**Background**

We build display and event robots to order. For stands and stages we need a small armless walking robot: two legs under a cube-shaped body that holds the battery and the computer. Staff carry it to the site, put it on the floor and run it among visitors. About 40 will be built a year.

**Goals**

- Walk forwards on a level indoor floor, standing on one leg at a time. One step, including a turn, takes no more than 3 s.
- Turn at least 20 degrees in one step.
- Crouch by at least 40 mm with both soles flat, and stand up again.
- Carry 0.5 kg on top of the body.
- Run for 30 minutes of mixed walking and standing on one battery.
- Let one person change the battery from the front by hand, without tools, and see its charge. A battery pushed in upside down must do no harm.
- Let our workshop replace a failed joint drive with hand tools.

**Constraints**

- Size when standing: no more than 240 mm wide, 240 mm deep and 600 mm tall.
- Mass: 7 kg with the battery.
- Supply: 24 V.
- Dry indoor use. It will bump into furniture at walking pace.
- A latching stop button on the body must cut the power to the motors while the computer keeps running. The robot may sink when power is lost, but landing must not break it or strike the stop button.
- No joint may rely on software alone to stay within its travel.
- A USB-A port for service must be reachable from outside.

---

**What one leg has to hold**

Turning with the sole flat on the floor settles the number of axes. With five a leg and no yaw, the sole would have to scrub round at every turn. I take six: hip pitch, hip roll, thigh yaw, knee, ankle pitch and ankle roll.

I size the joints for 8.1 kg. That is the 0.5 kg payload and 7.6 kg of robot, which is what my parts list adds up to.

- Hip roll, pelvis level: body, pelvis and payload hang 65 mm from the axis and the other leg 130 mm. 3.9 × 9.81 × 0.065 + 2.1 × 9.81 × 0.130 = 5.2 N m.
- Knee, bent 62 degrees on one leg: it stands 56 mm ahead of the hip axis. With the weight over that axis, 7.2 × 9.81 × 0.056 = 4.0 N m. Each 10 mm that the weight lies further back adds 0.7 N m, so with all of it over the body's centre, 25 mm back, the knee takes 5.7 N m.
- Ankle pitch: the robot tips over the sole's front edge, 63 mm ahead, at 8.1 × 9.81 × 0.063 = 5.0 N m.
- Ankle roll: the sole is 31 mm wide on each side, so 2.5 N m.
- Hip pitch: a leg held straight out, 2.1 kg at about 120 mm, takes 2.5 N m.
- Thigh yaw turns about the length of the thigh, so with the leg upright the weight puts almost no torque on it.

These lie close enough together for one drive at all twelve joints, rated at 4 N m, which standing on one leg exceeds for a second or two, with a peak of 16 N m for catching a stumble. One drive also means one spare.

**A drive that fits in a heel**

The roll axis of the foot lies 24 mm above the floor. A drive 55 mm across would reach 3.5 mm below the floor, so the drive is 40 mm across and 37 mm long.

A single gear stage of 7.5:1 would need about 0.57 N m from the motor all the time. The 36 mm outer-rotor motor that fits gives 0.13 N m, so I use two planetary stages, 36:1. At 88 per cent efficiency that gives 0.13 × 36 × 0.88 = 4.1 N m, and 16 N m from the motor's peak of 0.51 N m. At 2160 rpm the output turns at 60 rpm, or 360 degrees a second. The fastest move in my gait bends the knee by 66 degrees in 0.5 s. With an even ramp up and down it peaks at twice the mean speed, about 260 degrees a second.

Gearhead, motor and bearings are bought. The gearhead's nose holds a crossed roller bearing, because most joints overhang. The housing is turned from 7075, and the driver board sits under the rear cover. Link screws enter blind holes in the ring gear's thick end, clear of the teeth.

**Keeping the knee narrow**

The two hip pitch drives lie tail to tail in the pelvis with 1 mm between them. Each is held in a 9 mm slit clamp with a set screw as a lock, and a sleeve over both tails makes one beam of them.

The ankle pitch drive sits on the knee axis, so the swinging foot is lighter. A knee drive beside it would make the knee at least 74 mm wide before any bearing, against 52 mm for the thigh. I put the knee drive in the thigh, 42 mm higher, and join it to the shin by a crank and rod. The ankle has its own crank and rod behind the shin. All cranks are 17 mm long and form parallelograms, so torque and speed pass on unchanged.

The knee runs from 15 degrees past straight to 120 bent, so the crank swings 67.5 degrees either side of square. At the full peak the rod would then carry 16 / 0.017 / cos 67.5° = 2.5 kN. The knee's driver allows little more than half of that, but the rod is sized for all of it. It is 4 × 8 mm and bowed by 2.7 mm to pass the knee's journal. Tension gives 77 MPa and the bow 156 MPa, 233 MPa in all. The eyes' walls, 2 mm on each side of the bush, see 154 MPa on average and more at the bore. So the rods are laser-cut from 42CrMo4, which yields at 900 MPa when quenched and tempered. The ankle rod takes 1.3 kN at most.

That rod pulls 27.8 mm to one side of the shin. Its 37 N m sideways puts about 50 MPa of bending into the shin's channel. Thigh frame, shin, hip bracket and ankle block are milled from 7075, and the pelvis and hip housings from 6061. At 40 robots a year no casting tool is worth making, and milling gives the 40 mm drive seats directly.

Every axis ends on metal, one to three degrees beyond its working range.

**A body that carries nothing with its skin**

A load-bearing shell would need thick walls and metal seats everywhere. I use three 3 mm plates on 75 mm standoffs instead. A pad on the underbody plate passes through the floor cover and bolts straight to the lowest plate. The load stays inside the pad, so round it the plate is pocketed down to 3 mm. The pelvis block is pocketed between its screws. The 42 mm of its length that keep the full 17 mm of depth see 16 × 6 / (0.042 × 0.017²) = 8 MPa at hip roll's peak. Without these pockets the two would weigh 0.1 kg more. The covers are then 2.5 mm resin prints, painted, which need no moulds. ABS goes where parts are knocked or handled: toes, heels, the guard over the ankle's crank, battery case and face. The front corners carry rubber bumpers pressed in a mould.

The battery slides in from the front. Two latches, squeezed together by 3.5 mm each, let go of the front panel, which they overlap by 2.5 mm. A pin in the bay stops an upside-down pack 5 mm before the contacts meet. Four lamps show the charge.

The stop button's first contact carries the coil current of the motors' relay, and the bus board reads the second. The computer's 5 V supply branches off before the relay. There are no brakes, so without power the legs fold, and the robot should sit back onto four rubber buffers at its rear. They stand out 10 mm. The stop button sits in a well and stands out 5 mm.

**One lead down each leg**

Each leg has one flat lead, 7 × 2.5 mm, with two power cores and a bus pair, looped through the plugs of all six drives. At rated torque and speed a drive gives 25 W and takes about 35 W, or 1.6 A, so a leg takes about 10 A through 15 A plugs. The lead is gripped on both sides of each loop, to keep pulls off the plugs.

**Assembly and service**

The drives are built and tested first. The pitch drives go into the pelvis, which hangs under the underbody plate. The body's frame, boards and covers follow. Each leg is built on the bench: thigh, knee and shin first, then the foot, which is built round its roll drive, then the hip. The legs go on last, at the hip brackets. With the leads in, each joint is moved through its travel by hand.

**Check against the brief**

- Size: met. 201 mm over the hip caps, 206 mm from face to buffers, 520 mm tall, against 240, 240 and 600 mm.
- Mass, 7 kg: missed. The estimate is 7.6 kg, to be weighed. With their pockets the underbody plate and the pelvis block weigh 0.53 kg together, so they can't save the other 0.6 kg. I ask the buyer: how much above 7 kg is acceptable?
- Payload, 0.5 kg: to be tested. On one leg it brings hip roll to 5.2 N m, over the rating and far under the peak, for about 1.5 s a step. The top cover's stiffness is open too.
- Step in 3 s: to be tested. The planned steps take 2.2 and 2.5 s. In both, the lifted foot yaws 25 degrees but lands straight, so a turning step has yet to be planned and timed.
- One-leg balance: to be tested. Leaning the legs 13 degrees moves the hips 51 mm over the foot. I estimate the centre of mass 12 mm inside the sole's edge.
- Turn of 20 degrees: to be tested. Yaw reaches 45 each way, but with the thigh leaning the roll axes must keep the sole flat.
- Crouch of 40 mm: met. The hips sink 47 mm, with the ankle at 42 of its 45 degrees. Standing up takes about 3.15 × 9.81 × 0.106 = 3.3 N m at each knee, under its rating.
- 30 minutes: to be tested. 21.6 V × 5 Ah = 108 Wh allows 216 W on average, while all drives at their rating would take about 420 W.
- 24 V supply: met as a nominal class. The six cells give 25.2 V when full and 21.6 V on average.
- Battery change, charge display and reversed pack: met.
- Replacing a drive: met, though the ankle pitch drive also needs the knee opened and a bearing drawn off its nose.
- USB port: met. Stop function: not fully shown. The legs can draw 2 × 25 = 50 A for half a second, and the 30 A relay must be proved to break that, or give way to a larger one.
- Landing on the buffers: to be tested. They may give 10 − 5.8 = 4.2 mm before the heads of their screws strike, and the stop button would follow at 5 mm, so I must first set the fall's energy against those 4.2 mm.
- Bumping into furniture: to be tested. A flat edge meets the resin face 11.5 mm ahead of the corner bumpers, so the face needs a strength sum first.
- Travel stops: met on all axes, by metal. What they take at full speed is still to be calculated.

The weak spots stay open. Hip roll exceeds its 4 N m rating on one leg, and the bent knee can too, so single support must stay short, and so must deep crouches on one leg. Hip roll's windings then heat (5.2 / 4)² = 1.7 times as much as rated, so their mean over the gait has to be worked out. At the full peak the rod would load the output bearing to about 4 kN at the ends of the knee's swing, against 4.1 kN static. A stumble needs more margin, so once the crank is more than 45 degrees from square, the knee's driver lowers its peak torque evenly, from 16 N m to 8 N m at the ends. The rod then carries 16 / 0.017 / cos 45° = 1.3 kN at most and the bearing about 2.2 kN, but the knee catches less there, and I have yet to settle whether 8 N m is enough. The knee lever has only 0.02 mm of play a side in the shin, so some will need fitting by hand. The ankle rod runs uncovered behind the shin. Fingers can be caught there, so for a robot among visitors the guarding is missed. The guard over the crank must reach down over the rod. Its clearance to the thigh, the heel and the leads has to be worked out through the whole travel, and may cost some knee bend.

The longer guard has yet to go into the model below. I'll hold its release for that, for the open sums and for the buyer's answer on the mass.

design.py (build123d, millimetres) builds the pieces and their assembly, and ends with product, the parts list, where each made piece names the folder of its shop programs. Its other words: bodies: what moves as one, the first standing still; joins: how the copies of a body hold; joints: a tree, each at 0 in the pose drawn; stops: copies that meet at the end of a range; loops: pins that close a linkage; couples: gears, screws, belts and cables; springs: their two ends; cables: drawn only; order: each copy with the way it comes from, and how far; show: about six seconds of the product at work; yearly: how many are made in a year; spec: the ratings, loads, sizes and flows of such a product; drives: what moves each axis; tools: tool points with their payload; balances: it walks, flies, swims or balances. Part 1 of 5:

FILE: design.py
"""Cube-head biped: a faceted body on two six-axis legs, driven by twelve planetary joint modules."""

import functools
import itertools
import math
from collections import defaultdict, namedtuple

from build123d import *


X, Y, Z = Vector(1, 0, 0), Vector(0, 1, 0), Vector(0, 0, 1)
SIDES, SIDE_NAME = (1, -1), {1: "left", -1: "right"}
CUT, KEEP = Mode.SUBTRACT, Mode.INTERSECT

# ---- Skeleton
HIP_Y, HIP_Z = -25, 272  # hip pitch axis
ROLL_X = 65  # hip roll axis from the middle
YAW_X, YAW_Z = -3.5, -25  # thigh yaw flange from the crossing of the hip axes
KNEE_Y, KNEE_Z = 15, -126.5  # knee axis in the thigh
KNEE_DRIVE_Z = -84.5  # knee module in the thigh
SHIN = 89  # knee to ankle
ANKLE_Z, FOOT_ROLL_Z = 60, 24  # ankle pitch and roll axes above the floor
CRANK = 17  # all four parallelogram linkages
RANGES = {"hip pitch": (-100, 60), "hip roll": (-45, 10), "thigh yaw": (-45, 45), "knee": (-15, 120), "ankle pitch": (-45, 45), "ankle roll": (-20, 20)}
PITCH_STOPS, YAW_STOP, KNEE_STOPS, ANKLE_STOP, FOOT_STOP = (-102, 62), 48, (-17, 122), 48, 22  # metal meets metal just beyond the ranges
POSE_PITCH = {1: -8.5, -1: 7.5}
POSE_ROLL = 1.6
RATIO, RATED_NM, PEAK_NM, SPEED = 36, 4, 16, 360

# ---- Screws, pins and fits
PITCH = {2: 0.4, 2.5: 0.45, 3: 0.5, 4: 0.7}
CLEARANCE = {2: 2.4, 2.5: 2.9, 3: 3.4, 4: 4.5}
COUNTERBORE = {2: 4.4, 2.5: 5.2, 3: 6.2, 4: 8}
SUNK_HEAD = 2.24  # ISO 10642 head, in diameters
INSERT = {2: 3, 3: 4}  # length of the brass inserts
LEAD_IN = 0.5
RUNNING, PRESS, SNUG = 0.04, 0.04, 0.02  # play, and interference of bushes and of bearing rings and dowels
BOND, JOURNAL = 0.03, 0.006  # play for retaining compound; k5 in a bearing's inner ring
GAP = 0.3  # between printed pieces, and beside a rod
DOWEL_D, DOWEL_L = 3, 6  # ISO 2338

# ---- Joint module: the output face is z = 0, the socket looks along +x
CASE_D, NOSE_D = 40, 35
LIP_Z, NOSE_Z, CASE_END, MODULE_END = 1, -4, -35, -36
ROLLER_D, ROLLER_L, ROLLERS, ROLLER_R, ROLLER_Z, RACE_GAP = 3.5, 3.2, 24, 13.75, -2, 0.4  # the crossed roller bearing in the gearhead's nose
Stage = namedtuple("Stage", "module sun planet planets front back")  # sun and planet: their teeth
OUTPUT_STAGE, INPUT_STAGE = Stage(0.4, 20, 28, 4, -6.5, -11.3), Stage(0.25, 16, 44, 3, -12.7, -15.7)  # 4.8:1 and 7.5:1
GEAR_D, GEAR_Z, GEAR_END, SUN_SEAT_D, SUN_SEAT_L = 37, -5, -15.9, 3.5, 1.8
ROW_Z, ROW_R, ROW_ANGLES, ROW_THREAD = -13.7, 22.8, range(0, 360, 45), 4.4  # radial screws from the link into blind holes in the ring gear's thick end
DOG_D, DOG_L, DOG_ANGLES = 2, 1.5, (90, 270)  # the point of an ISO 4028 M3 set screw, which locks a clamped module
FLANGE_R, FLANGE_SCREWS, FLANGE_PINS = 7, (0, 120, 240), (60, 180, 300)
DRIVE_PIN_D, DRIVE_PIN_L, FLANGE_THREAD = 3, 2.5, 4.8
BOSS_D, BOSS_H = 23, 1.5  # on each link, lies in the output's recess
ROTOR_D, ROTOR_BORE, WEB_D, WEB_Z, WEB_END, ROTOR_END = 36, 32.2, 34.4, -16.2, -17.2, -27
STATOR_D, STATOR_BORE, STACK_Z, STACK_END, WINDING, SLOTS = 31.4, 12, -18.6, -26.6, 1.1, 12
ROTOR_BEARING, ROTOR_BEARING_Z = (4, 9, 4), -18.8  # 684, two side by side
SHAFT_BORE, SHAFT_END, TAIL_D, TAIL_END = 1.8, -28.5, 1.4, -30.2
# The rotor's ring has eight poles, so it has no field on the axis, where the output's two-pole magnet is read: 45 mT there, 80 mT under the ring's rim.
ROTOR_MAGNET, OUTPUT_MAGNET, ROTOR_SENSOR_R = (10, 3), (3.2, 1.5), 5.5
SEAT_D, SEAT_Z, CUP_BORE, CUP_FLOOR = 38, -28.2, 35.6, -29.7
LAP_X, LAP_Z, LAP_D = -16, -33.8, 39.6  # the housing's end and the stator carrier's rim are halved into each other, as a key
DRIVER_D, DRIVER_Z, DRIVER_T = 35, -31.6, 1
COVER_R, COVER_ANGLES, COVER_BOSS_D = 14.6, (60, 180, 300), 5
PHASE_X, PHASE_Y, PHASE_D = (-7.5, -3, 1.5), 10, 1
SOCKET_X, SOCKET_W, SOCKET_H = (10.7, 18.7), 13.6, 5.4  # AMASS XT30 (2+2), sunk in a notch of the board
POWER_PINS, BUS_PINS, POWER_PIN_D, BUS_PIN_D = ((8.7, -4.2), (8.7, 0.8)), ((9.3, 5), (7.3, 5)), 1.8, 0.9
PLUG_X, PLUG_WAIST_X, PLUG_TIP_W, PLUG_WALL = (12, 26), 22, 9, 0.7  # its head stands out of every link, for the fingers
PLUG_Z = DRIVER_Z - DRIVER_T / 2
NOTCH_W, NOTCH_Z = SOCKET_W + 2 * GAP, PLUG_Z + SOCKET_H / 2 + 0.2
LEAD_W, LEAD_D = 7, 2.5  # the legs' flat lead: two silicone cores of 16 AWG and a twisted pair in a braided sleeve

# ---- Pelvis: y and z of the hangers and of the block's outline from the hip pitch axis
PITCH_FLANGE_X = 36.5
HANGER_X, HANGER_T, HANGER_R = 28, 9, 30
HANGER_TOP, HANGER_TAIL = 42, (64, 36)
HANGER_SCREWS, HANGER_DOWEL, TIE = ((-23, 36), (10, 36), (54, 41)), (-6, 36), (-17, 24)
STOP_PIN, STOP_PIN_OUT, STOP_SLOT = (4, 8), 2.7, (25, 4.4, 2)  # a pin in the hip bracket runs in a slot of the hanger: radius, width and depth
HANGER_SLIT, PINCH_Y, PINCH_GRIP, SET_SCREW_L = 1, -24.5, 5.5, 10
PELVIS_W = 2 * HANGER_X - HANGER_T
PELVIS_Y, PELVIS_Z = (-33, 62), (31, 48)
PELVIS_POCKETS, PELVIS_POCKET_W, PELVIS_SKIN = ((-28, -14), (-2, 34)), 22, 5  # milled from above, between the screws; skin: what is left under them
PELVIS_SCREWS = [(x, y) for x in (-12, 12) for y in (-33, 15)]
SLEEVE_D, SLEEVE_SEAM, TIE_D = 46, (217, 0.6), 9  # seam: its angle from the rear, and its depth
UNDER_Z, UNDER_T, UNDER_W, UNDER_Y = HIP_Z + PELVIS_Z[1], 8.5, 100, (-80, 74)
UNDER_NOTCH_X, UNDER_NOTCH_W, UNDER_NOTCH_Y = 19.5, 7, -70
PAD_W, PAD_Y, PAD_WALL, PAD_FLOOR = 60, (-50, 62), 9, 5  # passes through the floor pan
UNDER_POCKETS, UNDER_SKIN = (((-47, 47), (-67, -53)), ((-47, -33), PAD_Y), ((33, 47), PAD_Y)), 3  # milled from above, round the pad
PAD_SCREWS = [(x, y) for x in (-25.5, 25.5) for y in (-40, 48)]
CABLE_HOLE_X, CABLE_HOLE_Y, CABLE_HOLE_D = 11, 48, 19
GROMMET = (16, 12, 20, 17.6, 2)  # hole, bore, flange, tapered lip and their thickness; it passes an XT30 plug
COMB_Y, COMB_T, COMB_H, COMB_X = 26, 9, 17, (7.5, 12, 17)  # grips the power, bus and hip leads under the pelvis

# ---- Hip: from the crossing of the pitch and roll axes, left side
ROLL_FLANGE_Y = 30
BRACKET_R, BRACKET_H, BRACKET_X, BRACKET_RIB, BRACKET_BACK = 20, 32, -23, (-31.5, 19), 37.5
HIP_R, HIP_SIDE, HIP_TOP, HIP_FLOOR = 22.5, 23, 26, YAW_Z + BOSS_H
HIP_REAR = ROLL_FLANGE_Y + NOSE_Z
HIP_NOSE = ((-29.5, -30), (-26, 8, 20), (-13, HIP_TOP, 10))
HIP_CHAMFER, HIP_STEP_Y, HIP_LEDGE = 6, -7, 13
HIP_SKIRT, HIP_ROOM_D = ((HIP_REAR, HIP_FLOOR), (21, -29, 6), (10, -34, 6), (-18, -30)), 48
HIP_CHEEK = ((-9.5, -29.5), (-23, -11.5))  # the inner front corner is cut away
HIP_WELL_D, HIP_WELL_Z = 23, -20.5  # reaches the yaw flange's screws
HIP_HOLLOW_D, HIP_HOLLOW_Y = 26, -17.5
HIP_GROOVE = (27.5, 1.5, 0.7, 160, 295)  # round the collar: radius, width, depth and two angles
NOSE_SLOTS, NOSE_SLOT = ((-11, -9), (5, -9)), (6, 2.5, 1.2)  # on the right housing: x and z; length, width and depth
YAW_LUG_W, YAW_LUG_Y, YAW_RIM_Z = 8, 18.2, -26  # the lug under the housing runs in a gap of the thigh's rim
HOOD_TOP, HOOD_REAR, HOOD_WALL, HOOD_SCREWS_Y, HOOD_SCREW_OFFSET, HOOD_SEAT = 37, 36, 1.6, (7, 20), 7.6, 30
HOOD_SETBACK = 1.5  # on its inner flank, so that the bracket stops on the housing
RING_Y, RING_Z, RING_D, RING_T, RING_WEB = 19, 8, 50, 8, 3
COLLAR_D, COLLAR_T, RING_SPIGOT_D, CAP_D = 45, 3.5, 10, 34
CAP_SEAL, CAP_ROOT_D = (30, 2, 2.4), 30.5  # the O-ring that holds the cap, squeezed by an eighth: bore, cord and groove
CAP_NOTCH = (3, 5, 1.3)  # a screwdriver goes under the cap's face here: depth, width and height

# ---- Thigh: z from the hip axes
FRAME_HALF, FRAME_TOP, FRAME_SHOULDER = 23, -39, -51
KNEE_FLANGE_X, ANKLE_FLANGE_X = 12.5, -21
FRAME_PAD_X, FRAME_FLOOR_X = 21.7, 13.5
PAD_EDGE_Y, PAD_EDGE_Z, PAD_END_Z = -6.5, -59.5, -101
BARREL, BARREL_D, BARREL_HOLE_D, BARREL_X = (-17, -108.5), 21, 4, -11
BARREL_GROOVES_X, BARREL_GROOVE, BARREL_SAW_D = (-8.5, 10.5), (1, 0.6, 140), 10  # groove: width, depth, and the angle where it starts
KNEE_BEARING, KNEE_RING_D, KNEE_LIP_D, KNEE_ROOM_D = (35, 44, 5), 47, 41.5, 47  # 6707
KNEE_RING_X = ANKLE_FLANGE_X - NOSE_Z - 0.2
YAW_WINDOW = (21, 7)  # for the yaw module's plug
PLATE_SCREWS, PLATE_DOWEL = ((-16.5, -63), (16.5, -55), (-16.5, -97.5)), (-16.5, -56)
PLATE_HALF, PLATE_THIN, PLATE_T, PLATE_LOBE, PLATE_LOBE_D = 20.5, 2.4, 4.5, (11, -99.5), 18
PLATE_SKIRT, PLATE_SKIRT_T, PLATE_SEAM = (120, 280), 2, (200, 3, 0.6)  # seam: angle, diameter and depth
THIGH_W, THIGH_DEPTH, THIGH_Z, THIGH_CORNER, THIGH_WALL = 52, 56, (-99, -36), 5.5, 1.6
THIGH_SEAM_Y, THIGH_TAPER, THIGH_CLIP, THIGH_SLIT_Z, THIGH_SLIT_L, THIGH_BEVEL = -22, 4, 12, -80, 11, 0.8
FRONT_SCREWS = [(x, z) for x in (-19, 19) for z in (-52, -89)]
SIDE_SCREWS = [(1, -17.5, -44), (1, 17.5, -44), (-1, -17.5, -44), (-1, 17.5, -44), (-1, 18.5, -70), (1, 17.5, -89)]
THIGH_GRIP_Z, BLISTER_Z, GRIP_L = -42, (-95.5, -66), 3  # the rear cover presses the lead on the frame where it comes and goes

# ---- Linkages
CRANK_T, CRANK_TIP_D, PIN_D = 3, 9, 6
ROD_T, ROD_W, ROD_EYE_D, ROD_BUSH_D = 4, 8, 12, 8
ROD_Z = BOSS_H + CRANK_T + GAP  # from the module's flange
PIN_END, WASHER = ROD_Z + ROD_T + 0.1, (3.2, 9, 0.8)  # ISO 7093 M3
KNEE_ROD, KNEE_BOW, ANKLE_BOW = math.hypot(KNEE_Y, KNEE_Z - KNEE_DRIVE_Z), 2.7, 5
KNEE_PIN_ANGLE = math.degrees(math.atan2(KNEE_Y, KNEE_DRIVE_Z - KNEE_Z)) - sum(RANGES["knee"]) / 2  # square to the rod at half bend
STUB_D, STUB_BUSH_D, STUB_L, STUB_BUSH_X = 8, 10, 4, 21.5
LEVER_X, LEVER_D, LEVER_RIB = (ANKLE_FLANGE_X - MODULE_END, 17.2), 48, (14, (215, 300))  # rib: the radius of its corners, and their angles from the pin
LEVER_SCREW_R, LEVER_SCREW_ANGLES, LEVER_DOGS, LEVER_DOG_W = 21.5, (-10, 90, 200, 255), (45, 225), 8
GUARD_X, GUARD_NOSE_X, GUARD_WALL, GUARD_PEG_D, GUARD_BULGE = (-34.8, -23.5), -25.5, 1.8, 4, 4
GUARD_ARM_Y, GUARD_ARM_Z, GUARD_STRAP, GUARD_SCREW = (-2, 7), (-38.5, -24.2), 5.2, (2.5, -34)
SHIN_LEADS = ((-7, 14.5, -35), (0, 3.5, -59))  # where the leads from thigh and foot are gripped

# ---- Shin, ankle and foot
DRUM_D, DRUM_X, DRUM_RELIEF = 46, (-16.8, LEVER_X[0]), (21.8, 110, 175)  # relief: radius and two angles
LEDGE_R, LEDGE_FLAT_Y = 25, -21.5  # the ledge under the relief stops the straight knee on the thigh's chin
HEEL_LUG_L = 29.5  # the lug behind the neck stops the bent knee on the thigh's back
SHIN_SOCKET_ANGLE = -70
NECK_W, NECK_DEPTH, NECK_Z = 30, 24, -25.5
BAR, BAR_CHAMFER, BAR_WALL, CHANNEL_Z, BAR_WAIST = 18, 1.5, 3, (-72, -38), (11, 14.5)  # waist: its depth, and where it starts above the ankle
EYE_D, SHIN_EYE_W, FORK_GAP, FORK_W = 16, 23, 25.2, 44
ANKLE_PIN_D, ANKLE_CAP_D, ANKLE_CAP_T, ANKLE_BUSH = 6, 13, 2, (8, 8, 12, 1)  # bush: outside, length, flange, wall
BLOCK_W, BLOCK_DEPTH, BLOCK_TOP, BLOCK_WAIST, BLOCK_R, BLOCK_CHAMFER = 46, 20, -10, -28, 13, 1.5
FORK_NECK, LUG_D, BLOCK_GRIP = 11, 10, 6
TOOTH_R, TOOTH_TIP, FORK_LIP, FORK_WELL = 12, 13, (6.5, -6), (-7.5, -12.6)  # a tooth under the shin's eye swings in a well of the fork, up to its rear lip
FOOT_FLANGE_Y = BLOCK_DEPTH / 2 + BOSS_H
FOOT_W, FOOT_Y, FOOT_CORNER, FOOT_WALL, FOOT_BEVEL = 69, (-67, 63), 6.5, 2, 2.5
SOLE_T, FOOT_PLATE_T = 1.5, 3
TOE_Z, INSTEP_Z, WAIST_Z, HEEL_Z, FOOT_CHAMFER = 35, 37, 32, 47.5, 7
INSTEP_Y, HEEL_Y, FOOT_NOTCH_W, FOOT_NOTCH_Y = -24, 16, 58, -11.5
SADDLE_Y, SADDLE_TOP, SADDLE_CHAMFER, SADDLE_GAP = (12.5, 36), 45.6, 8, 20
SADDLE_LUG_Y, SADDLE_LUG_Z = 5, 12  # two lugs stop the ankle block's flanks
SADDLE_SCREWS = [(x, y) for x in (-18.5, 18.5) for y in (17.5, 31)]
TOE_SEAM, HEEL_MARK = (1.2, 0.5), ((50, 18.5), 6, 0.5)  # seam round the toe's top: width and depth; round recess in each flank of the heel: place, diameter and depth
TOE_SCREWS, HEEL_SCREWS = [(-23, -55), (23, -55), (-23, -21), (23, -21)], [(-23, 53), (23, 53)]

# ---- Body: the shells of this small series are printed and painted
TOP_Z, BELLY_Z, SKIRT_Z, WALL = 520, 329, 322, 2.5
FRONT_Y, REAR_Y, SIDE_X, BAND_X = -100, 96, 92, 86
FACE_X, FACE_Z, FACE_CORNER = 70, (337, 467), 12
BROW_Y, BAND_Y, FRONT_SEAM, REAR_SEAM = -62, -66, -46, 74
TOP_X, SHOULDER_Z, FLANK_Z, SKIRT_X, REAR_CORNER, REAR_CHAMFER = 72, 498, 347, 73, 14, 21
BELLY_X, BELLY_Y = 53, -28  # the skirts stand outside this x and ahead of this y
PANEL_Z, PANEL_SINK, PANEL_SCREW_INSET, PANEL_SLIT = (351, 497.5), 1.2, 4.5, 2
CROSS_REACH, CROSS_W, CROSS_DEPTH = (36, 40), 13, 0.8
RIB_H, RIB_PITCH, PANEL_RIB_L = 8, 40, 128  # inside the side panels and the top cover
BROW_MARK, DOTS_Z, DOT_D = (10, 9, 0.6), (390, 440), 1.2  # two pinholes on each edge of the face
WINDOW_W, WINDOW_Z, WINDOW_R = 108, (353, 451.5), 5
FASCIA_SCREWS = [(x, z) for x in (-60, 60) for z in (362, 443)]
FASCIA_Y, FASCIA_T, FASCIA_SEAT = -99.5, 5.5, -93.5
BROW_FIELD = (96, 417, 446)  # width and two heights of the sunk field round the button
BUTTON_Z, LIGHT_RING_D, BUTTON_D, BUTTON_TRAVEL = 431, 24.5, 20.5, 0.3
BUTTON_BOARD, BUTTON_BOARD_Y, BUTTON_SCREW_X = (46, 26), -86.5, 19
BUMPER_Z, BUMPER_H, BUMPER_TAB_H, BUMPER_PITCH, BUMPER_GROOVES, BUMPER_BEVEL = 420, 124, 149, 16.5, 6, 1.8
BUMPER_SECTION = ((83, -88.5), (90, -84.5), (93.5, -78), (93.5, -57))
BUMPER_SCREW_Y, BUMPER_SEAT_X, BUMPER_PEG = -74, 88, (-61, 66, 4)  # peg: y, height from the middle, diameter
BUMPER_BOSS_D, BUMPER_BARB, BUMPER_SPACER = 10, (5.5, 3), (3.2, 6, 8)  # the pegs' barbs are pulled through the shell; the screw bears on a spacer
BASE_Z, PLATE, POST, POST_AF, POST_STUD, FRAME_REAR = 342, 3, 75, 7, 8, 85  # the frame is three plates on M4 hexagon standoffs
DECK_Z = BASE_Z + PLATE + POST
LID_Z = DECK_Z + PLATE + POST
POSTS = [(x, y) for x in (-58, 58) for y in (-52, 52)]
FRONT_TOP_SCREWS, FRONT_LOW_SCREWS = [(-70, -63), (70, -63)], [(-71, -80), (71, -80)]
COVER_SCREWS, REAR_SCREWS = [(x, y) for x in (-66, 66) for y in (-38, 66)], [(-62, 80), (62, 80)]
TOP_SEAT, REAR_SEAT, LOW_SEAT, SHELL_BOSS_D = 514, 510, 335, 9.5

BATTERY_W, BATTERY_Z, BATTERY_Y, BATTERY_R, CASE_WALL = 93, (359.5, 411), (-99, 25), 4, 2
MOUTH_LEAD, CASE_TAPER = 1.5, 3  # the mouth's chamfer, and the length over which the case's end narrows by as much
POCKET_X, POCKET_Z, POCKET_DEPTH = (11.5, 37), (377, 395.5), 12
FACE_T, FACE_PLUG_Y, LATCH_X, LATCH_TRAVEL, HOOK_Y, HOOK_H, HOOK_OUT = 2.5, -82, 6, 3.5, (-93.8, -88), 10, 3
SPRING_D, SPRING_WIRE, SPRING_FITTED, SPRING_FREE, SPRING_COILS = 5, 0.5, 20, 25, 10
GAUGE_Z, GAUGE_X, GAUGE_PITCH, GAUGE_D = 365.5, -7.5, 4.8, 2
GAUGE_HOLE_D = GAUGE_D + 2 * GAP  # ISO 273 coarse, so that the light pipe's four pegs enter together
BAY_PLAY, BAY_Y, BAY_SCREWS = 0.5, (-93.7, 34), [(x, y) for x in (-54.5, 54.5) for y in (-70, 20)]
BLADES, BLADE, CELLS_Y = (26, 8, 10), (1, 6, 8), 6  # battery connector, one blade, and the rear of the cells
OVERTRAVEL, FOAM, FOAM_Z = 0.8, (20, 10, 3), -16  # the pack goes this far past its latches, against a pad
KEY_AT, KEY_D, KEY_L = (18, 16), 6, 13  # stops a pack that is upside down before the blades meet

# ---- Boards and fittings
BOARD_T, STANDOFF_H = 1.6, 6
BOARD_Z = DECK_Z + PLATE + STANDOFF_H
PROCESSOR_AT, PROCESSOR, POWER_AT, POWER, BUS_AT, BUS = (2, -20), (90, 62), (0, 42), (104, 50), (-61, -20), (34, 50)
BOARD_INSET = 4
HEADER_Y, AUDIO_X = PROCESSOR[1] / 2 - 3.5, 31  # on the processor board: the header's row, and the speaker's socket in it
SINK, FAN, FAN_HOLES = (40, 14), (40, 10), 32
IMU_AT, IMU, IMU_SCREW_X = (0, -68), (36, 22, 9), 14.5
DISPLAY_AT, DISPLAY, DISPLAY_WINDOW = (-47, 463), (36, 34, 4), (31, 17)
MAIN_D, MAIN_TRAVEL, USB_AT, USB_D = 16, 2, (47, 463), 22
STOP_AT, STOP_D, STOP_TRAVEL, STOP_COLLAR, STOP_HEAD, STOP_RISE = (0, 470), 16, 4, (20, 5), (30, 14), 27  # collar and head: diameter and height
STOP_BARREL_L, STOP_DEPTH, STOP_TAB, STOP_TAB_PITCH = 9.5, 28, (2.8, 0.5, 6), (8.8, 13.3)
STOP_WELL = (44, 36, 22)  # mouth, floor and depth: the head stands out of it, but less far than the buffers
BUFFERS, BUFFER, BUFFER_SEAT, BUFFER_WASHER = [(x, z) for x in (-58, 58) for z in (357, 490)], (15, 12.5, 10), (6.8, 2.8), (3.3, 8.4, 1)  # the robot folds onto these
SPEAKER_AT, SPEAKER, MAIN_SWITCH_AT = (48, 385), (28, 5), (-48, 385)
VENT_L, VENT_W, VENT_PITCH, VENTS, VENT_Z = 60, 3, 7, 5, (378, 425)
CONNECTORS = {"XT60": (15.5, 8, 10), "XT30": (10.2, 5.2, 8), "VH2": (7.9, 6.4, 9.4), **{f"GH{poles}": (3.25 + 1.25 * poles, 4.2, 4) for poles in (2, 3, 4, 5)}}  # AMASS and JST: width, depth, height
SOCKET_PINS, PLUG_GRIP = {"XT60": (7.2, 4.5), "XT30": (5, 1.8), "VH2": (3.96, 1.7)}, 4  # pitch and hole
# On the power board only the two legs' leads fit each other's sockets.
SOCKETS = {"Power board": {"battery": ("XT60", -35, 18), "right leg": ("XT30", 26, 19), "left leg": ("XT30", 39, 19), "logic": ("VH2", -31, -19), "main": ("GH2", -8, -20), "stop": ("GH5", 4, -20),
                           "enable": ("GH3", 16, -20)},
           "Bus board": {"right bus": ("GH2", -4, 20), "left bus": ("GH2", 4, 20), "usb": ("GH4", 0, -20), "watchdog": ("GH3", -11, -11)}, "Button board": {"panel": ("GH4", 0, -8)}}
CLAMP_X, CLAMP_Y, CLAMP_T, CLAMP_SCREW_Y, CLAMP_SCREWS_X = (-43, 44), 82, 5, 62, (-35, 32)  # grips the battery's and the legs' leads behind their sockets
BATTERY_LEAD_D, SIGNAL_D = 3.5, 1.5  # 14 AWG silicone wire, thin leads


# ---------------------------------------------------------------- Sketching and drilling

def across(x):
    """The plane at x: its sketch is in y and z, and extrudes toward +x."""
    return Plane.YZ.offset(x)


def facing(y):
    """The plane at y: its sketch is in x and z, and extrudes toward -y."""
    return Plane.XZ.offset(-y)


def level(z):
    return Plane.XY.offset(z)


def polar(r, angle, centre=(0, 0)):
    return (centre[0] + r * math.cos(math.radians(angle)), centre[1] + r * math.sin(math.radians(angle)))


def swung(point, angle, centre=(0, 0)):
    """A point of a link that has turned by angle about its pivot at centre."""
    return polar(math.hypot(*point), math.degrees(math.atan2(point[1], point[0])) + angle, centre)


def tangent(point, r, turn, centre=(0, 0)):
    """Where a line from point touches the circle, turn = 1 anticlockwise from it."""
    dx, dy = point[0] - centre[0], point[1] - centre[1]
    return polar(r, math.degrees(math.atan2(dy, dx) + turn * math.acos(r / math.hypot(dx, dy))), centre)


def both_sides(half):
    """An outline from its right half, given from bottom to top."""
    return [*half, *((-p[0], *p[1:]) for p in reversed(half))]


def outline(*corners):
    """A polygon; a corner's third number is its radius."""
    points = [c[:2] for c in corners]
    if sum(a[0] * b[1] - a[1] * b[0] for a, b in zip(points, points[1:] + points[:1])) < 0:
        points.reverse()
    with BuildSketch() as sketch:
        Polygon(*points, align=None)
        for corner in corners:
            if len(corner) > 2 and corner[2]:
                fillet(sketch.vertices().sort_by_distance((*corner[:2], 0))[0], corner[2])
    return sketch.sketch


def panel(us, vs, radius=0):
    """A rectangle between two pairs of coordinates."""
    return outline(*[(u, v, radius) for u, v in ((us[0], vs[0]), (us[1], vs[0]), (us[1], vs[1]), (us[0], vs[1]))])


def span(size, middle=0):
    return (middle - size / 2, middle + size / 2)


def inside_corners(sketch):
    """The corners of a sketch that a cutter leaves round."""
    face = sketch.sketch_local.face()
    probes = [Vector(*polar(0.05, a + 3)) for a in range(0, 360, 10)]
    return [v for v in face.vertices() if sum(face.is_inside(Vector(v) + p) for p in probes) > len(probes) / 2 + 1]


def block(xs, ys, zs, mode=Mode.ADD):
    with Locations((min(xs), min(ys), min(zs))):
        Box(abs(xs[1] - xs[0]), abs(ys[1] - ys[0]), abs(zs[1] - zs[0]), align=Align.MIN, mode=mode)


def barrel(start, way, d, length, mode=Mode.ADD):
    with Locations(Plane(origin=start, z_dir=way)):
        Cylinder(d / 2, length, align=(Align.CENTER, Align.CENTER, Align.MIN), mode=mode)


def turned(profile, plane=Plane.XY, mode=Mode.ADD):
    """Revolves a profile of (radius, height) about the plane's normal."""
    section = Plane(plane.origin, x_dir=plane.x_dir, z_dir=-plane.y_dir)
    revolve(section * outline(*profile), Axis(plane.origin, plane.z_dir), mode=mode)


def seat(mouth, way, d, depth, lead=LEAD_IN):
    """A flat-bottomed bore with its lead-in."""
    turned([(0, 0), (d / 2 + lead, 0), (d / 2, lead), (d / 2, depth), (0, depth)], Plane(origin=mouth, z_dir=way), CUT)


def lead_seat(at, way, mouth, d=LEAD_D, width=LEAD_W, length=10):
    """Grips a lead that runs along way; its soft jacket is pressed in, on edge, through a narrower mouth."""
    with BuildSketch() as keyhole:
        SlotOverall(width, d) if width > d else Circle(d / 2)
        Rectangle(width / 2 + 5, 0.8 * d, align=(Align.MIN, Align.CENTER))
    extrude(Plane(at, mouth, way) * keyhole.sketch, length / 2, both=True, mode=CUT)


def tube_profile(bore, outside, z0, z1, edge=0.2):
    r0, r1 = bore / 2, outside / 2
    return [(r0 + edge, z0), (r1 - edge, z0), (r1, z0 + edge), (r1, z1 - edge), (r1 - edge, z1), (r0 + edge, z1), (r0, z1 - edge), (r0, z0 + edge)]


# kind: plain, clear, sunk, tap, ream or insert. at: the mouth, or the seat of a screw's head; sink: a counterbore above that seat.
Drilled = namedtuple("Drilled", "kind size at way depth blind sink", defaults=(False, 0))


def hole_sizes(hole):
    """The drill's diameter, and how deep its full diameter goes."""
    if hole.kind == "tap":
        return round(hole.size - PITCH[hole.size], 2), hole.depth + hole.blind * 2 * PITCH[hole.size]
    if hole.kind == "ream":
        return round(hole.size - 0.2, 1), hole.depth + hole.blind * 0.6
    return {"plain": hole.size, "insert": hole.size + 1.05}.get(hole.kind) or CLEARANCE[hole.size], hole.depth


def drill(holes):
    tools = []
    for hole in holes:
        d, depth = hole_sizes(hole)
        r, tip = d / 2, d / 2 * math.tan(math.radians(20)) * hole.blind
        wall = [(r, 0), (r, depth)]
        if hole.kind in ("tap", "ream"):
            wall = [(hole.size / 2, -0.5), (hole.size / 2, hole.depth)] + [(r, hole.depth), (r, depth)] * hole.blind
        elif hole.kind == "sunk":
            head = SUNK_HEAD * hole.size / 2
            wall = [(head + 0.5, -0.5), (r, head - r), (r, depth)]
        elif hole.sink:
            wall = [(COUNTERBORE[hole.size] / 2, -hole.sink), (COUNTERBORE[hole.size] / 2, 0)] + wall
        section = Face(Wire.make_polygon([(u, 0, v) for u, v in ((0, wall[0][1]), *wall, (0, wall[-1][1] + tip))]))
        tools.append(Plane(origin=hole.at, z_dir=hole.way) * Solid.revolve(section, 360, Axis.Z))
    add(tools, mode=CUT)


def on(plane, r, angle, z):
    return plane.from_local_coords((*polar(r, angle), z))


def flange_screws(flange, grip, kind="sunk", sink=0):
    """A link's three screws into a module's output."""
    return [Drilled(kind, 3, on(flange, FLANGE_R, a, grip), -flange.z_dir, grip, sink=sink) for a in FLANGE_SCREWS]


def flange_pins(flange, depth, blind=False):
    return [Drilled("ream", DRIVE_PIN_D, on(flange, FLANGE_R, a, 0), flange.z_dir, depth, blind) for a in FLANGE_PINS]


def row_screws(case, ways, r=ROW_R, kind="sunk", sink=0):
    """A link's radial screws into a module's ring gear."""
    return [Drilled(kind, 3, on(case, 0, 0, ROW_Z) + way * r, -way, r - CASE_D / 2 + 1, sink=sink) for way in ways]


def sideways(angle):
    """A direction in the plane of the leg, from +y toward +z."""
    return Vector(0, *polar(1, angle))


def corners_of(size, at=(0, 0), inset=BOARD_INSET):
    return [(at[0] + i * (size[0] / 2 - inset), at[1] + j * (size[1] / 2 - inset)) for i in SIDES for j in SIDES]


# ---------------------------------------------------------------- Where the modules sit in their links

PITCH_CASE = {s: Plane((s * PITCH_FLANGE_X, HIP_Y, HIP_Z), Y, s * X) for s in SIDES}
PITCH_FLANGE = Plane((PITCH_FLANGE_X - ROLL_X, 0, 0), Y, X)
ROLL_CASE = {s: Plane((0, ROLL_FLANGE_Y, 0), s * X + Z, Y) for s in SIDES}
ROLL_FLANGE = Plane((0, ROLL_FLANGE_Y, 0), -X, Y)
YAW_CASE, YAW_FLANGE = Plane((0, 0, YAW_Z), Y, Z), {s: Plane((s * YAW_X, 0, YAW_Z), Y, Z) for s in SIDES}
KNEE_CASE = Plane((KNEE_FLANGE_X, 0, KNEE_DRIVE_Z), Y, X)
ANKLE_CASE = Plane((ANKLE_FLANGE_X, 0, 0), sideways(SHIN_SOCKET_ANGLE), -X)
CRANK_FLANGE = Plane((0, 0, 0), -X, Z)
FOOT_CASE = Plane((0, FOOT_FLANGE_Y, FOOT_ROLL_Z), -X, -Y)
BLOCK_FLANGE = Plane((0, FOOT_FLANGE_Y, FOOT_ROLL_Z - ANKLE_Z), -Z, -Y)


# ---------------------------------------------------------------- Joint module

CASE_R, GEAR_SEAT_R, ROTOR_SEAT_R, NOSE_R = (CASE_D - RUNNING) / 2, (GEAR_D + BOND) / 2, (ROTOR_BEARING[1] + BOND) / 2, (NOSE_D + JOURNAL) / 2
HOUSING_OUTSIDE = [(CASE_R - 0.3, NOSE_Z), (CASE_R, NOSE_Z - 0.3), (CASE_R, CASE_END)]
HOUSING_INSIDE = [(SEAT_D / 2 + 0.3, CASE_END), (SEAT_D / 2, CASE_END + 2.5), (SEAT_D / 2, SEAT_Z), (GEAR_D / 2 + 0.1, SEAT_Z), (GEAR_D / 2 + 0.1, GEAR_END - 1), (GEAR_SEAT_R, GEAR_END),
                  (GEAR_SEAT_R, GEAR_Z), (NOSE_D / 2 + 0.1, GEAR_Z), (NOSE_D / 2 + 0.1, NOSE_Z)]
HOUSING_HOLES = [*[Drilled("clear", 3, Vector(*polar(CASE_D / 2, a), ROW_Z), -Vector(*polar(1, a)), 2) for a in ROW_ANGLES],
                 *[Drilled("plain", DOG_D + 0.05, Vector(*polar(CASE_D / 2, a), HANGER_X - PITCH_FLANGE_X), -Vector(*polar(1, a)), 2) for a in DOG_ANGLES]]
DRIVER_BACK = DRIVER_Z - DRIVER_T


def make_module_housing():
    with BuildPart() as housing:
        turned(HOUSING_OUTSIDE + HOUSING_INSIDE)
        block((LAP_X, CASE_D), span(2 * CASE_D), (CASE_END, LAP_Z), CUT)
        block((0, CASE_D), span(NOTCH_W), (CASE_END, NOTCH_Z), CUT)
        drill(HOUSING_HOLES)
    return housing.part


CUP_R, CUP_END, TUBE_R, TUBE_Z = (SEAT_D - BOND) / 2, CASE_END + 0.2, (STATOR_BORE - BOND) / 2, ROTOR_BEARING_Z + 0.8
RIM_Z, MAGNET_ROOM_R, MAGNET_ROOM_Z = LAP_Z - 0.2, ROTOR_MAGNET[0] / 2 + GAP, TAIL_END + ROTOR_MAGNET[1] + 0.2
CARRIER_OUTSIDE = [(TUBE_R - 0.3, TUBE_Z), (TUBE_R, TUBE_Z - 0.3), (TUBE_R, STACK_END), (STATOR_BORE / 2 + 1.2, STACK_END), (STATOR_BORE / 2 + 1.2, SEAT_Z),
                   (CUP_R - 0.3, SEAT_Z), (CUP_R, SEAT_Z - 0.3), (CUP_R, RIM_Z), (LAP_D / 2, RIM_Z), (LAP_D / 2, CUP_END)]
CARRIER_INSIDE = [(CUP_BORE / 2, CUP_END), (CUP_BORE / 2, DRIVER_Z), (MAGNET_ROOM_R, DRIVER_Z), (MAGNET_ROOM_R, MAGNET_ROOM_Z - 0.3), (MAGNET_ROOM_R - 0.3, MAGNET_ROOM_Z), (ROTOR_SEAT_R + 0.3, MAGNET_ROOM_Z),
                  (ROTOR_SEAT_R, MAGNET_ROOM_Z + 0.3), (ROTOR_SEAT_R, ROTOR_BEARING_Z), (3.8, ROTOR_BEARING_Z), (3.8, TUBE_Z)]
CARRIER_HOLES = [*[Drilled("tap", 2, Vector(*polar(COVER_R, a), DRIVER_Z), Z, SEAT_Z - DRIVER_Z) for a in COVER_ANGLES],
                 *[Drilled("plain", 2, Vector(x, PHASE_Y, CUP_FLOOR), Z, SEAT_Z - CUP_FLOOR) for x in PHASE_X]]


def make_stator_carrier():
    """Carries the stator outside its tube, the rotor's bearings bonded inside it, and the driver board in its cup."""
    with BuildPart() as carrier:
        turned(CARRIER_OUTSIDE + CARRIER_INSIDE)
        with BuildSketch(level(DRIVER_Z)) as pocket:
            Circle(CUP_BORE / 2 - 0.5)
            with PolarLocations(COVER_R + COVER_BOSS_D / 2, len(COVER_ANGLES), COVER_ANGLES[0]):
                SlotCenterToCenter(COVER_BOSS_D, COVER_BOSS_D, mode=CUT)
            fillet([v for v in pocket.vertices() if Vector(v).length > CUP_BORE / 2 - 0.6 and abs(v.Y) > 1], 1.6)
        extrude(amount=CUP_FLOOR - DRIVER_Z, mode=CUT)
        extrude(level(CUP_END) * panel((SOCKET_X[0] - 2, CASE_D), span(NOTCH_W), 1.6), NOTCH_Z - CUP_END, mode=CUT)
        block((-CASE_D, LAP_X + RUNNING), span(2 * CASE_D), (CUP_END, LAP_Z), CUT)
        drill(CARRIER_HOLES)
    return carrier.part


SHAFT_R, SHAFT_SHOULDER_R, WEB_R, SUN_SEAT_Z = (ROTOR_BEARING[0] + JOURNAL) / 2, ROTOR_BEARING[0] / 2 + 0.7, (WEB_D - BOND) / 2, WEB_Z - SUN_SEAT_L
SHAFT_OUTSIDE = [(WEB_R, WEB_Z), (WEB_R, WEB_END + 0.3), (WEB_R - 0.3, WEB_END), (SHAFT_SHOULDER_R, WEB_END), (SHAFT_SHOULDER_R, ROTOR_BEARING_Z), (SHAFT_R, ROTOR_BEARING_Z), (SHAFT_R, SHAFT_END + 0.3), (SHAFT_R - 0.3, SHAFT_END)]
SHAFT_INSIDE = [(SHAFT_BORE / 2, SHAFT_END), (SHAFT_BORE / 2, SUN_SEAT_Z), (SUN_SEAT_D / 2, SUN_SEAT_Z), (SUN_SEAT_D / 2, WEB_Z - 0.2), (SUN_SEAT_D / 2 + 0.2, WEB_Z)]


def make_rotor_shaft():
    """The sun gear's shank is pressed into its web."""
    with BuildPart() as shaft:
        turned(SHAFT_OUTSIDE + SHAFT_INSIDE)
    return shaft.part


MODULE_COVER_HOLES = [Drilled("sunk", 2, Vector(*polar(COVER_R, a), MODULE_END), Z, DRIVER_BACK - MODULE_END) for a in COVER_ANGLES]


def make_module_cover():
    with BuildPart() as cover:
        barrel((0, 0, MODULE_END), Z, CASE_D - 0.3, CASE_END - MODULE_END)
        with BuildSketch(level(CASE_END)):
            with PolarLocations(COVER_R, len(COVER_ANGLES), COVER_ANGLES[0]):
                Circle(COVER_BOSS_D / 2)
        extrude(amount=DRIVER_BACK - CASE_END)
        drill(MODULE_COVER_HOLES)
    return cover.part


def make_driver_board():
    """Its top side looks at the module's cover."""
    with BuildPart() as board:
        with BuildSketch():
            Circle(DRIVER_D / 2)
            add(panel((SOCKET_X[0] - 0.1, DRIVER_D), span(NOTCH_W), 1), mode=CUT)
            with PolarLocations(COVER_R, len(COVER_ANGLES), COVER_ANGLES[0]):
                Circle(1.1, mode=CUT)
            for places, d in (([(x, -PHASE_Y) for x in PHASE_X], PHASE_D + 0.2), (POWER_PINS, POWER_PIN_D), (BUS_PINS, BUS_PIN_D)):
                with Locations(*places):
                    Circle(d / 2, mode=CUT)
        extrude(amount=DRIVER_T)
    return board.part


def pitch_radii(stage):
    """Of a stage's sun, planets and ring."""
    return [stage.module * teeth / 2 for teeth in (stage.sun, stage.planet, stage.sun + 2 * stage.planet)]


def raceway(outward):
    """The V in the gearhead's nose or on its hub, from the output face back."""
    reach, land = (ROLLER_D + RUNNING) / math.sqrt(2), ROLLER_R + outward * RACE_GAP / 2
    return [(land, LIP_Z), (land, ROLLER_Z + reach - RACE_GAP / 2), (ROLLER_R + outward * reach, ROLLER_Z), (land, ROLLER_Z - reach + RACE_GAP / 2), (land, OUTPUT_STAGE.front + 0.1 + 0.3 * (outward > 0))]


RING_GEAR_HOLES = [Drilled("tap", 3, Vector(*polar(GEAR_D / 2, a), ROW_Z), -Vector(*polar(1, a)), ROW_THREAD) for a in ROW_ANGLES]
OUTPUT_HOLES = [Drilled("tap", 3, Vector(*polar(FLANGE_R, a), 0), -Z, FLANGE_THREAD, True) for a in FLANGE_SCREWS]
STAGE_STEP = OUTPUT_STAGE.back - 0.2


def make_ring_gear():
    """The gearhead's steel body: its nose is the output bearing's outer ring, and both stages run in its bores."""
    race, wide, narrow = raceway(1), pitch_radii(OUTPUT_STAGE)[2], pitch_radii(INPUT_STAGE)[2]
    with BuildPart() as ring:
        turned([*race, (wide, race[-1][1]), (wide, STAGE_STEP), (narrow, STAGE_STEP), (narrow, GEAR_END), (GEAR_D / 2, GEAR_END), (GEAR_D / 2, GEAR_Z - 0.3), (GEAR_D / 2 - 0.3, GEAR_Z),
                (NOSE_R, GEAR_Z), (NOSE_R, LIP_Z - LEAD_IN), (NOSE_R - LEAD_IN, LIP_Z)])
        drill(RING_GEAR_HOLES)
    return ring.part


def make_output_rollers():
    """They lean in and out by turns, in their cage."""
    with BuildPart() as rollers:
        turned(tube_profile(2 * ROLLER_R - 0.3, 2 * ROLLER_R + 0.3, *span(1, ROLLER_Z), 0.05))
        for k in (0, 1):
            with Locations((0, 0, ROLLER_Z)), PolarLocations(ROLLER_R, ROLLERS // 2, k * 360 / ROLLERS):
                Cylinder((ROLLER_D - 0.1) / 2, ROLLER_L, rotation=(0, 45 - 90 * k, 0))
    return rollers.part


def make_planet_carrier():
    """The output hub with its drive pins, both planet stages, and the tail that carries the output encoder's magnet."""
    race, recess, plate = raceway(-1), BOSS_D / 2 + 0.2, INPUT_STAGE.front + 0.2
    sun, plate_r = pitch_radii(OUTPUT_STAGE)[0] + OUTPUT_STAGE.module, pitch_radii(INPUT_STAGE)[2] - 2
    with BuildPart() as carrier:
        turned([(0, 0), (recess, 0), (recess, LIP_Z), *race, (sun, race[-1][1]), (sun, STAGE_STEP), (plate_r, STAGE_STEP), (plate_r, plate), (TAIL_D / 2, plate),
                (TAIL_D / 2, TAIL_END + 0.4), (TAIL_D / 2 - 0.3, TAIL_END), (0, TAIL_END)])
        for stage, top in ((OUTPUT_STAGE, race[-1][1]), (INPUT_STAGE, plate)):
            sun, planet, _ = pitch_radii(stage)
            with BuildSketch(level(top)):
                with PolarLocations(sun + planet, stage.planets):
                    Circle(planet - 0.1)
            extrude(amount=stage.back - top)
        with BuildSketch():
            with PolarLocations(FLANGE_R, len(FLANGE_PINS), FLANGE_PINS[0]):
                Circle((DRIVE_PIN_D - RUNNING) / 2)
        extrude(amount=DRIVE_PIN_L)
        chamfer(carrier.edges().group_by(Axis.Z)[-1], 0.3)
        drill(OUTPUT_HOLES)
    return carrier.part


def make_ring(bore, outside, z0, z1, edge=0.2):
    """A bearing ring, magnet, washer or insert."""
    with BuildPart() as ring:
        turned(tube_profile(bore, outside, z0, z1, edge))
    return ring.part


def make_sun_gear():
    """Its bore is funnelled, to find the tail."""
    r, shank, top, end = pitch_radii(INPUT_STAGE)[0], (SUN_SEAT_D + SNUG) / 2, INPUT_STAGE.front, SUN_SEAT_Z + 0.2
    with BuildPart() as gear:
        turned([(SHAFT_BORE / 2, end), (shank - 0.1, end), (shank, end + 0.1), (shank, WEB_Z), (r, WEB_Z), (r, top - 0.3), (r - 0.3, top), (SHAFT_BORE / 2 + 0.5, top), (SHAFT_BORE / 2, top - 0.8)])
    return gear.part


def make_motor_rotor():
    with BuildPart() as rotor:
        turned([(WEB_D / 2, WEB_Z), (ROTOR_D / 2, WEB_Z), (ROTOR_D / 2, ROTOR_END), (ROTOR_BORE / 2, ROTOR_END), (ROTOR_BORE / 2, WEB_END), (WEB_D / 2, WEB_END)])
    return rotor.part


def make_motor_stator():
    coil_r, coil_l, coil_w = 10.5, 5.6, 3.8
    with BuildPart() as stator:
        with BuildSketch(level(STACK_END)):
            Circle(STATOR_D / 2)
            with PolarLocations(STATOR_D / 2, SLOTS, 180 / SLOTS):
                Rectangle(15, 1.2, mode=CUT)
            Circle(STATOR_BORE / 2, mode=CUT)
        extrude(amount=STACK_Z - STACK_END)
        with BuildSketch(level(STACK_END - WINDING)):
            with PolarLocations(coil_r, SLOTS):
                Rectangle(coil_l, coil_w)
        extrude(amount=STACK_Z - STACK_END + 2 * WINDING)
        for x in PHASE_X:
            barrel((x, PHASE_Y, STACK_END + 1), -Z, PHASE_D, STACK_END + 1 - DRIVER_BACK + 0.4)
    return stator.part


def module_plug_nose(mode=Mode.ADD):
    """One corner is cut off as its key."""
    y, (low, top) = SOCKET_W / 2 - PLUG_WALL, span(SOCKET_H - 2 * PLUG_WALL, PLUG_Z)
    extrude(across(PLUG_X[0]) * outline((-y, low), (y, low), (y, PLUG_Z), (y - top + PLUG_Z, top), (-y, top)), SOCKET_X[1] - PLUG_X[0], mode=mode)


def make_module_socket():
    with BuildPart() as socket:
        extrude(level(PLUG_Z) * panel(SOCKET_X, span(SOCKET_W), 0.8), SOCKET_H / 2, both=True)
        block((BUS_PINS[1][0] - 0.6, SOCKET_X[0] + 1), span(SOCKET_W - 2), (DRIVER_BACK - 1.5, DRIVER_BACK))  # its bent pins
        module_plug_nose(CUT)
    return socket.part


def make_module_plug():
    """The leg's lead is looped through its solder cups, and potted in its head."""
    half = [(SOCKET_X[1], SOCKET_W / 2), (PLUG_WAIST_X, SOCKET_W / 2), (PLUG_X[1], PLUG_TIP_W / 2)]
    with BuildPart() as plug:
        extrude(level(PLUG_Z) * outline(*half, *[(x, -y) for x, y in reversed(half)]), SOCKET_H / 2, both=True)
        module_plug_nose()
    return plug.part


# ---------------------------------------------------------------- Pelvis

UNDER_HOLES = [*[Drilled("clear", 4, Vector(x, y, UNDER_Z + PAD_FLOOR), -Z, PAD_FLOOR) for x, y in PELVIS_SCREWS],
               *[Drilled("tap", 4, Vector(x, y, BASE_Z), -Z, 9, True) for x, y in PAD_SCREWS]]

def make_underbody_plate():
    half, (front, rear) = UNDER_W / 2, UNDER_Y
    with BuildPart() as plate:
        with BuildSketch(level(UNDER_Z)):
            add(outline(*both_sides([(half - 6, front, 3), (half, front + 8, 3), (half, rear - 8, 3), (half - 8, rear, 3)])))
            with Locations(*[(s * UNDER_NOTCH_X, front) for s in SIDES]):
                SlotCenterToCenter(2 * (UNDER_NOTCH_Y - front) - UNDER_NOTCH_W, UNDER_NOTCH_W, rotation=90, mode=CUT)
        extrude(amount=UNDER_T)
        extrude(level(UNDER_Z) * panel(span(PAD_W), PAD_Y, 5), BASE_Z - UNDER_Z)
        for xs, ys in UNDER_POCKETS:
            extrude(level(UNDER_Z + UNDER_T) * panel(xs, ys, 3.2), UNDER_SKIN - UNDER_T, mode=CUT)
        extrude(level(BASE_Z) * panel(span(PAD_W - 2 * PAD_WALL), (PAD_Y[0] + PAD_WALL, CABLE_HOLE_Y - CABLE_HOLE_D), 6), UNDER_Z + PAD_FLOOR - BASE_Z, mode=CUT)
        for s in SIDES:
            seat((s * CABLE_HOLE_X, CABLE_HOLE_Y, BASE_Z), -Z, CABLE_HOLE_D, BASE_Z - UNDER_Z)
            seat((s * CABLE_HOLE_X, CABLE_HOLE_Y, UNDER_Z), Z, CABLE_HOLE_D, PAD_FLOOR, 1)
        drill(UNDER_HOLES)
    return plate.part


PELVIS_HOLES = [*[Drilled("tap", 3, Vector(s * PELVIS_W / 2, y, z), -s * X, 8.5, True) for s in SIDES for y, z in HANGER_SCREWS],
                *[Drilled("ream", DOWEL_D - SNUG, Vector(s * PELVIS_W / 2, *HANGER_DOWEL), -s * X, DOWEL_L / 2, True) for s in SIDES],
                *[Drilled("tap", 4, Vector(x, y - HIP_Y, PELVIS_Z[1]), -Z, 8.5, True) for x, y in PELVIS_SCREWS], Drilled("tap", 3, Vector(0, COMB_Y - HIP_Y, PELVIS_Z[0]), Z, 6, True)]


def make_pelvis_block():
    (front, rear), (low, top) = PELVIS_Y, PELVIS_Z
    with BuildPart() as part:
        with BuildSketch(across(0)):
            add(outline((front - 12, top), (front - 12, top - 3), (front, top - 9, 7.5), (front + 3, low), (rear, low), (rear, top)))
        extrude(amount=PELVIS_W / 2, both=True)
        for ys in PELVIS_POCKETS:
            extrude(level(top) * panel(span(PELVIS_POCKET_W), ys, 3.2), low + PELVIS_SKIN - top, mode=CUT)
        drill(PELVIS_HOLES)
    return part.part


COMB_TOP = HIP_Z + PELVIS_Z[0]
COMB_LEAD_Z, COMB_HOLE = COMB_TOP - COMB_H + LEAD_W / 2 + 2, Drilled("clear", 3, Vector(0, COMB_Y, COMB_TOP - 6), Z, 6, sink=COMB_H)


def make_lead_comb():
    """The hangers keep it from turning"""
    with BuildPart() as comb:
        extrude(level(COMB_TOP) * panel(span(PELVIS_W - 2 * GAP), span(COMB_T, COMB_Y), 1), -COMB_H)
        for s, (x, size) in itertools.product(SIDES, zip(COMB_X, ((LEAD_D, LEAD_W), (SIGNAL_D, 2 * SIGNAL_D), (LEAD_D, LEAD_W)))):
            lead_seat((s * x, COMB_Y, COMB_LEAD_Z), Y, -Z, *size)
        drill([COMB_HOLE])
    return comb.part


PINCH_Z, PINCH_SLOT = -HANGER_SLIT / 2 - PINCH_GRIP, 6.4  # the clamp screw's head lies in an open slot
PINCH_HOLES = [Drilled("clear", 3, Vector(0, PINCH_Y, PINCH_Z), Z, PINCH_GRIP), Drilled("tap", 3, Vector(0, PINCH_Y, HANGER_SLIT / 2), Z, 6.5, True)]
DOG_HOLE = Drilled("tap", 3, Vector(0, 0, -HANGER_R), Z, HANGER_R - CASE_D / 2 + 0.5)
HANGER_FACES = {s: [Drilled("sunk", 3, Vector(s * HANGER_T / 2, y, z), -s * X, HANGER_T / 2 + 0.5) for y, z in (*HANGER_SCREWS, TIE)] for s in SIDES}  # sunk on both faces: one plate serves both sides
HANGER_HOLES = [*HANGER_FACES[1], *HANGER_FACES[-1], Drilled("ream", DOWEL_D + SNUG, Vector(HANGER_T / 2, *HANGER_DOWEL), -X, HANGER_T), *PINCH_HOLES, DOG_HOLE]


def hanger_slot():
    return Edge.make_circle(STOP_SLOT[0], Plane.XY, *PITCH_STOPS)


def make_hanger():
    """A slit clamp round the hip pitch module's gearhead; a set screw's point locks the module as well."""
    tail_y, high = HANGER_TAIL[0], PELVIS_Z[1] - GAP
    with BuildPart() as hanger:
        with BuildSketch(across(0)):
            add(outline((-HANGER_R, 0), (-HANGER_R, HANGER_TOP, 6), (30, HANGER_TOP, 8), (40, high, 4), (tail_y, high, 3), (*HANGER_TAIL, 6), tangent(HANGER_TAIL, HANGER_R, -1)))
            Circle(HANGER_R)
            Circle(CASE_D / 2, mode=CUT)
        extrude(amount=HANGER_T / 2, both=True)
        chamfer([e for f in hanger.faces().filter_by(Axis.X) for e in f.edges()], LEAD_IN)
        block(span(2 * HANGER_T), (-2 * HANGER_R, 0), span(HANGER_SLIT), CUT)
        with BuildSketch(level(PINCH_Z)):
            with Locations((0, PINCH_Y - HANGER_R / 2)):
                SlotCenterToCenter(HANGER_R, PINCH_SLOT, rotation=90)
        extrude(amount=-HANGER_R, mode=CUT)
        for s in SIDES:
            with BuildSketch(across(s * HANGER_T / 2)):
                SlotArc(hanger_slot(), STOP_SLOT[1])
            extrude(amount=-s * STOP_SLOT[2], mode=CUT)
        drill(HANGER_HOLES)
    return hanger.part


SLEEVE_PROFILE = tube_profile(CASE_D, SLEEVE_D, 0.1 - PELVIS_W / 2, PELVIS_W / 2 - 0.1, LEAD_IN)
SLEEVE_WINDOW, SLEEVE_SEAM_AT = (NOTCH_W, 30), polar(SLEEVE_D / 2 - SLEEVE_SEAM[1], SLEEVE_SEAM[0])


def make_pelvis_sleeve():
    """Fits over the tails of both hip pitch modules, and makes one beam of them; their plugs stand out of its window."""
    with BuildPart() as sleeve:
        turned(SLEEVE_PROFILE)
        with BuildSketch(across(0)):
            RectangleRounded(*SLEEVE_WINDOW, 3.2)
        extrude(amount=SLEEVE_D, mode=CUT)
        block((-SLEEVE_D, SLEEVE_SEAM_AT[0]), (-SLEEVE_D, SLEEVE_SEAM_AT[1]), span(PELVIS_W), CUT)
    return sleeve.part


TIE_PROFILE = [(TIE_D / 2 - LEAD_IN, 0), (TIE_D / 2, LEAD_IN), (TIE_D / 2, PELVIS_W - LEAD_IN), (TIE_D / 2 - LEAD_IN, PELVIS_W)]
TIE_HOLES = [Drilled("tap", 3, Vector(0, 0, 0), Z, 8.5, True), Drilled("tap", 3, Vector(0, 0, PELVIS_W), -Z, 8.5, True)]


def make_tie_rod():
    with BuildPart() as rod:
        turned([(0, 0), *TIE_PROFILE, (0, PELVIS_W)])
        drill(TIE_HOLES)
    return rod.part


# ---------------------------------------------------------------- Hip

BRACKET_PITCH_SCREWS = flange_screws(PITCH_FLANGE, BRACKET_X - PITCH_FLANGE.origin.X)
BRACKET_ROLL_SCREWS = flange_screws(ROLL_FLANGE, BRACKET_BACK - ROLL_FLANGE_Y)
STOP_PIN_HOLE = Drilled("ream", STOP_PIN[0] - SNUG, Vector(BRACKET_RIB[0], STOP_SLOT[0], 0), X, STOP_PIN[1] - STOP_PIN_OUT, True)
BRACKET_HOLES = [STOP_PIN_HOLE, *BRACKET_PITCH_SCREWS, *flange_pins(PITCH_FLANGE, BRACKET_PITCH_SCREWS[0].depth), *BRACKET_ROLL_SCREWS, *flange_pins(ROLL_FLANGE, BRACKET_ROLL_SCREWS[0].depth)]


def make_hip_bracket():
    """Joins the pitch module's flange to the roll module's flange, which faces the rear."""
    side, back, (rib_x, rib_y) = PITCH_FLANGE.origin.X + BOSS_H, ROLL_FLANGE_Y + BOSS_H, BRACKET_RIB
    with BuildPart() as bracket:
        with BuildSketch():
            add(outline((side, 0), (BRACKET_X, 0), (BRACKET_X, back), (0, back), (0, BRACKET_BACK), (rib_x, BRACKET_BACK, 6), (rib_x, rib_y), (side, rib_y)))
        extrude(amount=BRACKET_H / 2, both=True)
        barrel((side, 0, 0), X, 2 * BRACKET_R, BRACKET_X - side)
        barrel((0, back, 0), Y, BRACKET_H, BRACKET_BACK - back)
        for flange in (PITCH_FLANGE, ROLL_FLANGE):
            barrel(flange.origin, flange.z_dir, BOSS_D, BOSS_H)
        drill(BRACKET_HOLES)
    return bracket.part


HIP_SLOPE = HIP_R * math.sqrt(2)  # x + z on the housing's 45 degree shoulders
HIP_PLUG_FLOOR, NOSE_SLOT_FLOOR = 8, HIP_NOSE[1][0] - 1.5 + NOSE_SLOT[2]
HOOD_WAY = (X + Z).normalized()
HOOD_FEET = [HOOD_WAY * HIP_R + (Z - X).normalized() * HOOD_SCREW_OFFSET + Y * y for y in HOOD_SCREWS_Y]
HOOD_HOLES = [Drilled("clear", 2, foot + HOOD_WAY * (HOOD_SEAT - HIP_R + 1), -HOOD_WAY, HOOD_SEAT - HIP_R + 1, sink=8) for foot in HOOD_FEET]


def mirrored(holes, side):
    return [h._replace(at=Vector(side * h.at.X, h.at.Y, h.at.Z), way=Vector(side * h.way.X, h.way.Y, h.way.Z)) for h in holes]


HIP_YAW_SCREWS = flange_screws(YAW_FLANGE[1], HIP_WELL_Z - YAW_Z)
HIP_ROW = row_screws(ROLL_CASE[1], (X,)) + row_screws(ROLL_CASE[1], (Z,), ROW_R, "clear", 4)
HIP_HOLES = [*HIP_YAW_SCREWS, *flange_pins(YAW_FLANGE[1], HIP_WELL_Z - YAW_Z), *HIP_ROW, Drilled("tap", 3, Vector(HIP_SIDE, RING_Y, RING_Z), -X, 5.6),
             *[Drilled("tap", 2, foot, -HOOD_WAY, 4.6) for foot in HOOD_FEET]]


def hip_section():
    """Seen from the front; the inner side is cut back so that it passes the bracket through the whole roll."""
    lean = RANGES["hip roll"][1]
    low = polar(HIP_R, 180 + lean)
    with BuildSketch() as section:
        add(outline((HIP_SIDE, 2 * HIP_FLOOR), (HIP_SIDE, HIP_TOP), (HIP_TOP - HIP_SLOPE, HIP_TOP, 8), polar(HIP_R, 135), low, (low[0] + (low[1] - 2 * HIP_FLOOR) * math.tan(math.radians(lean)), 2 * HIP_FLOOR)))
        Circle(HIP_R)
    return section.sketch
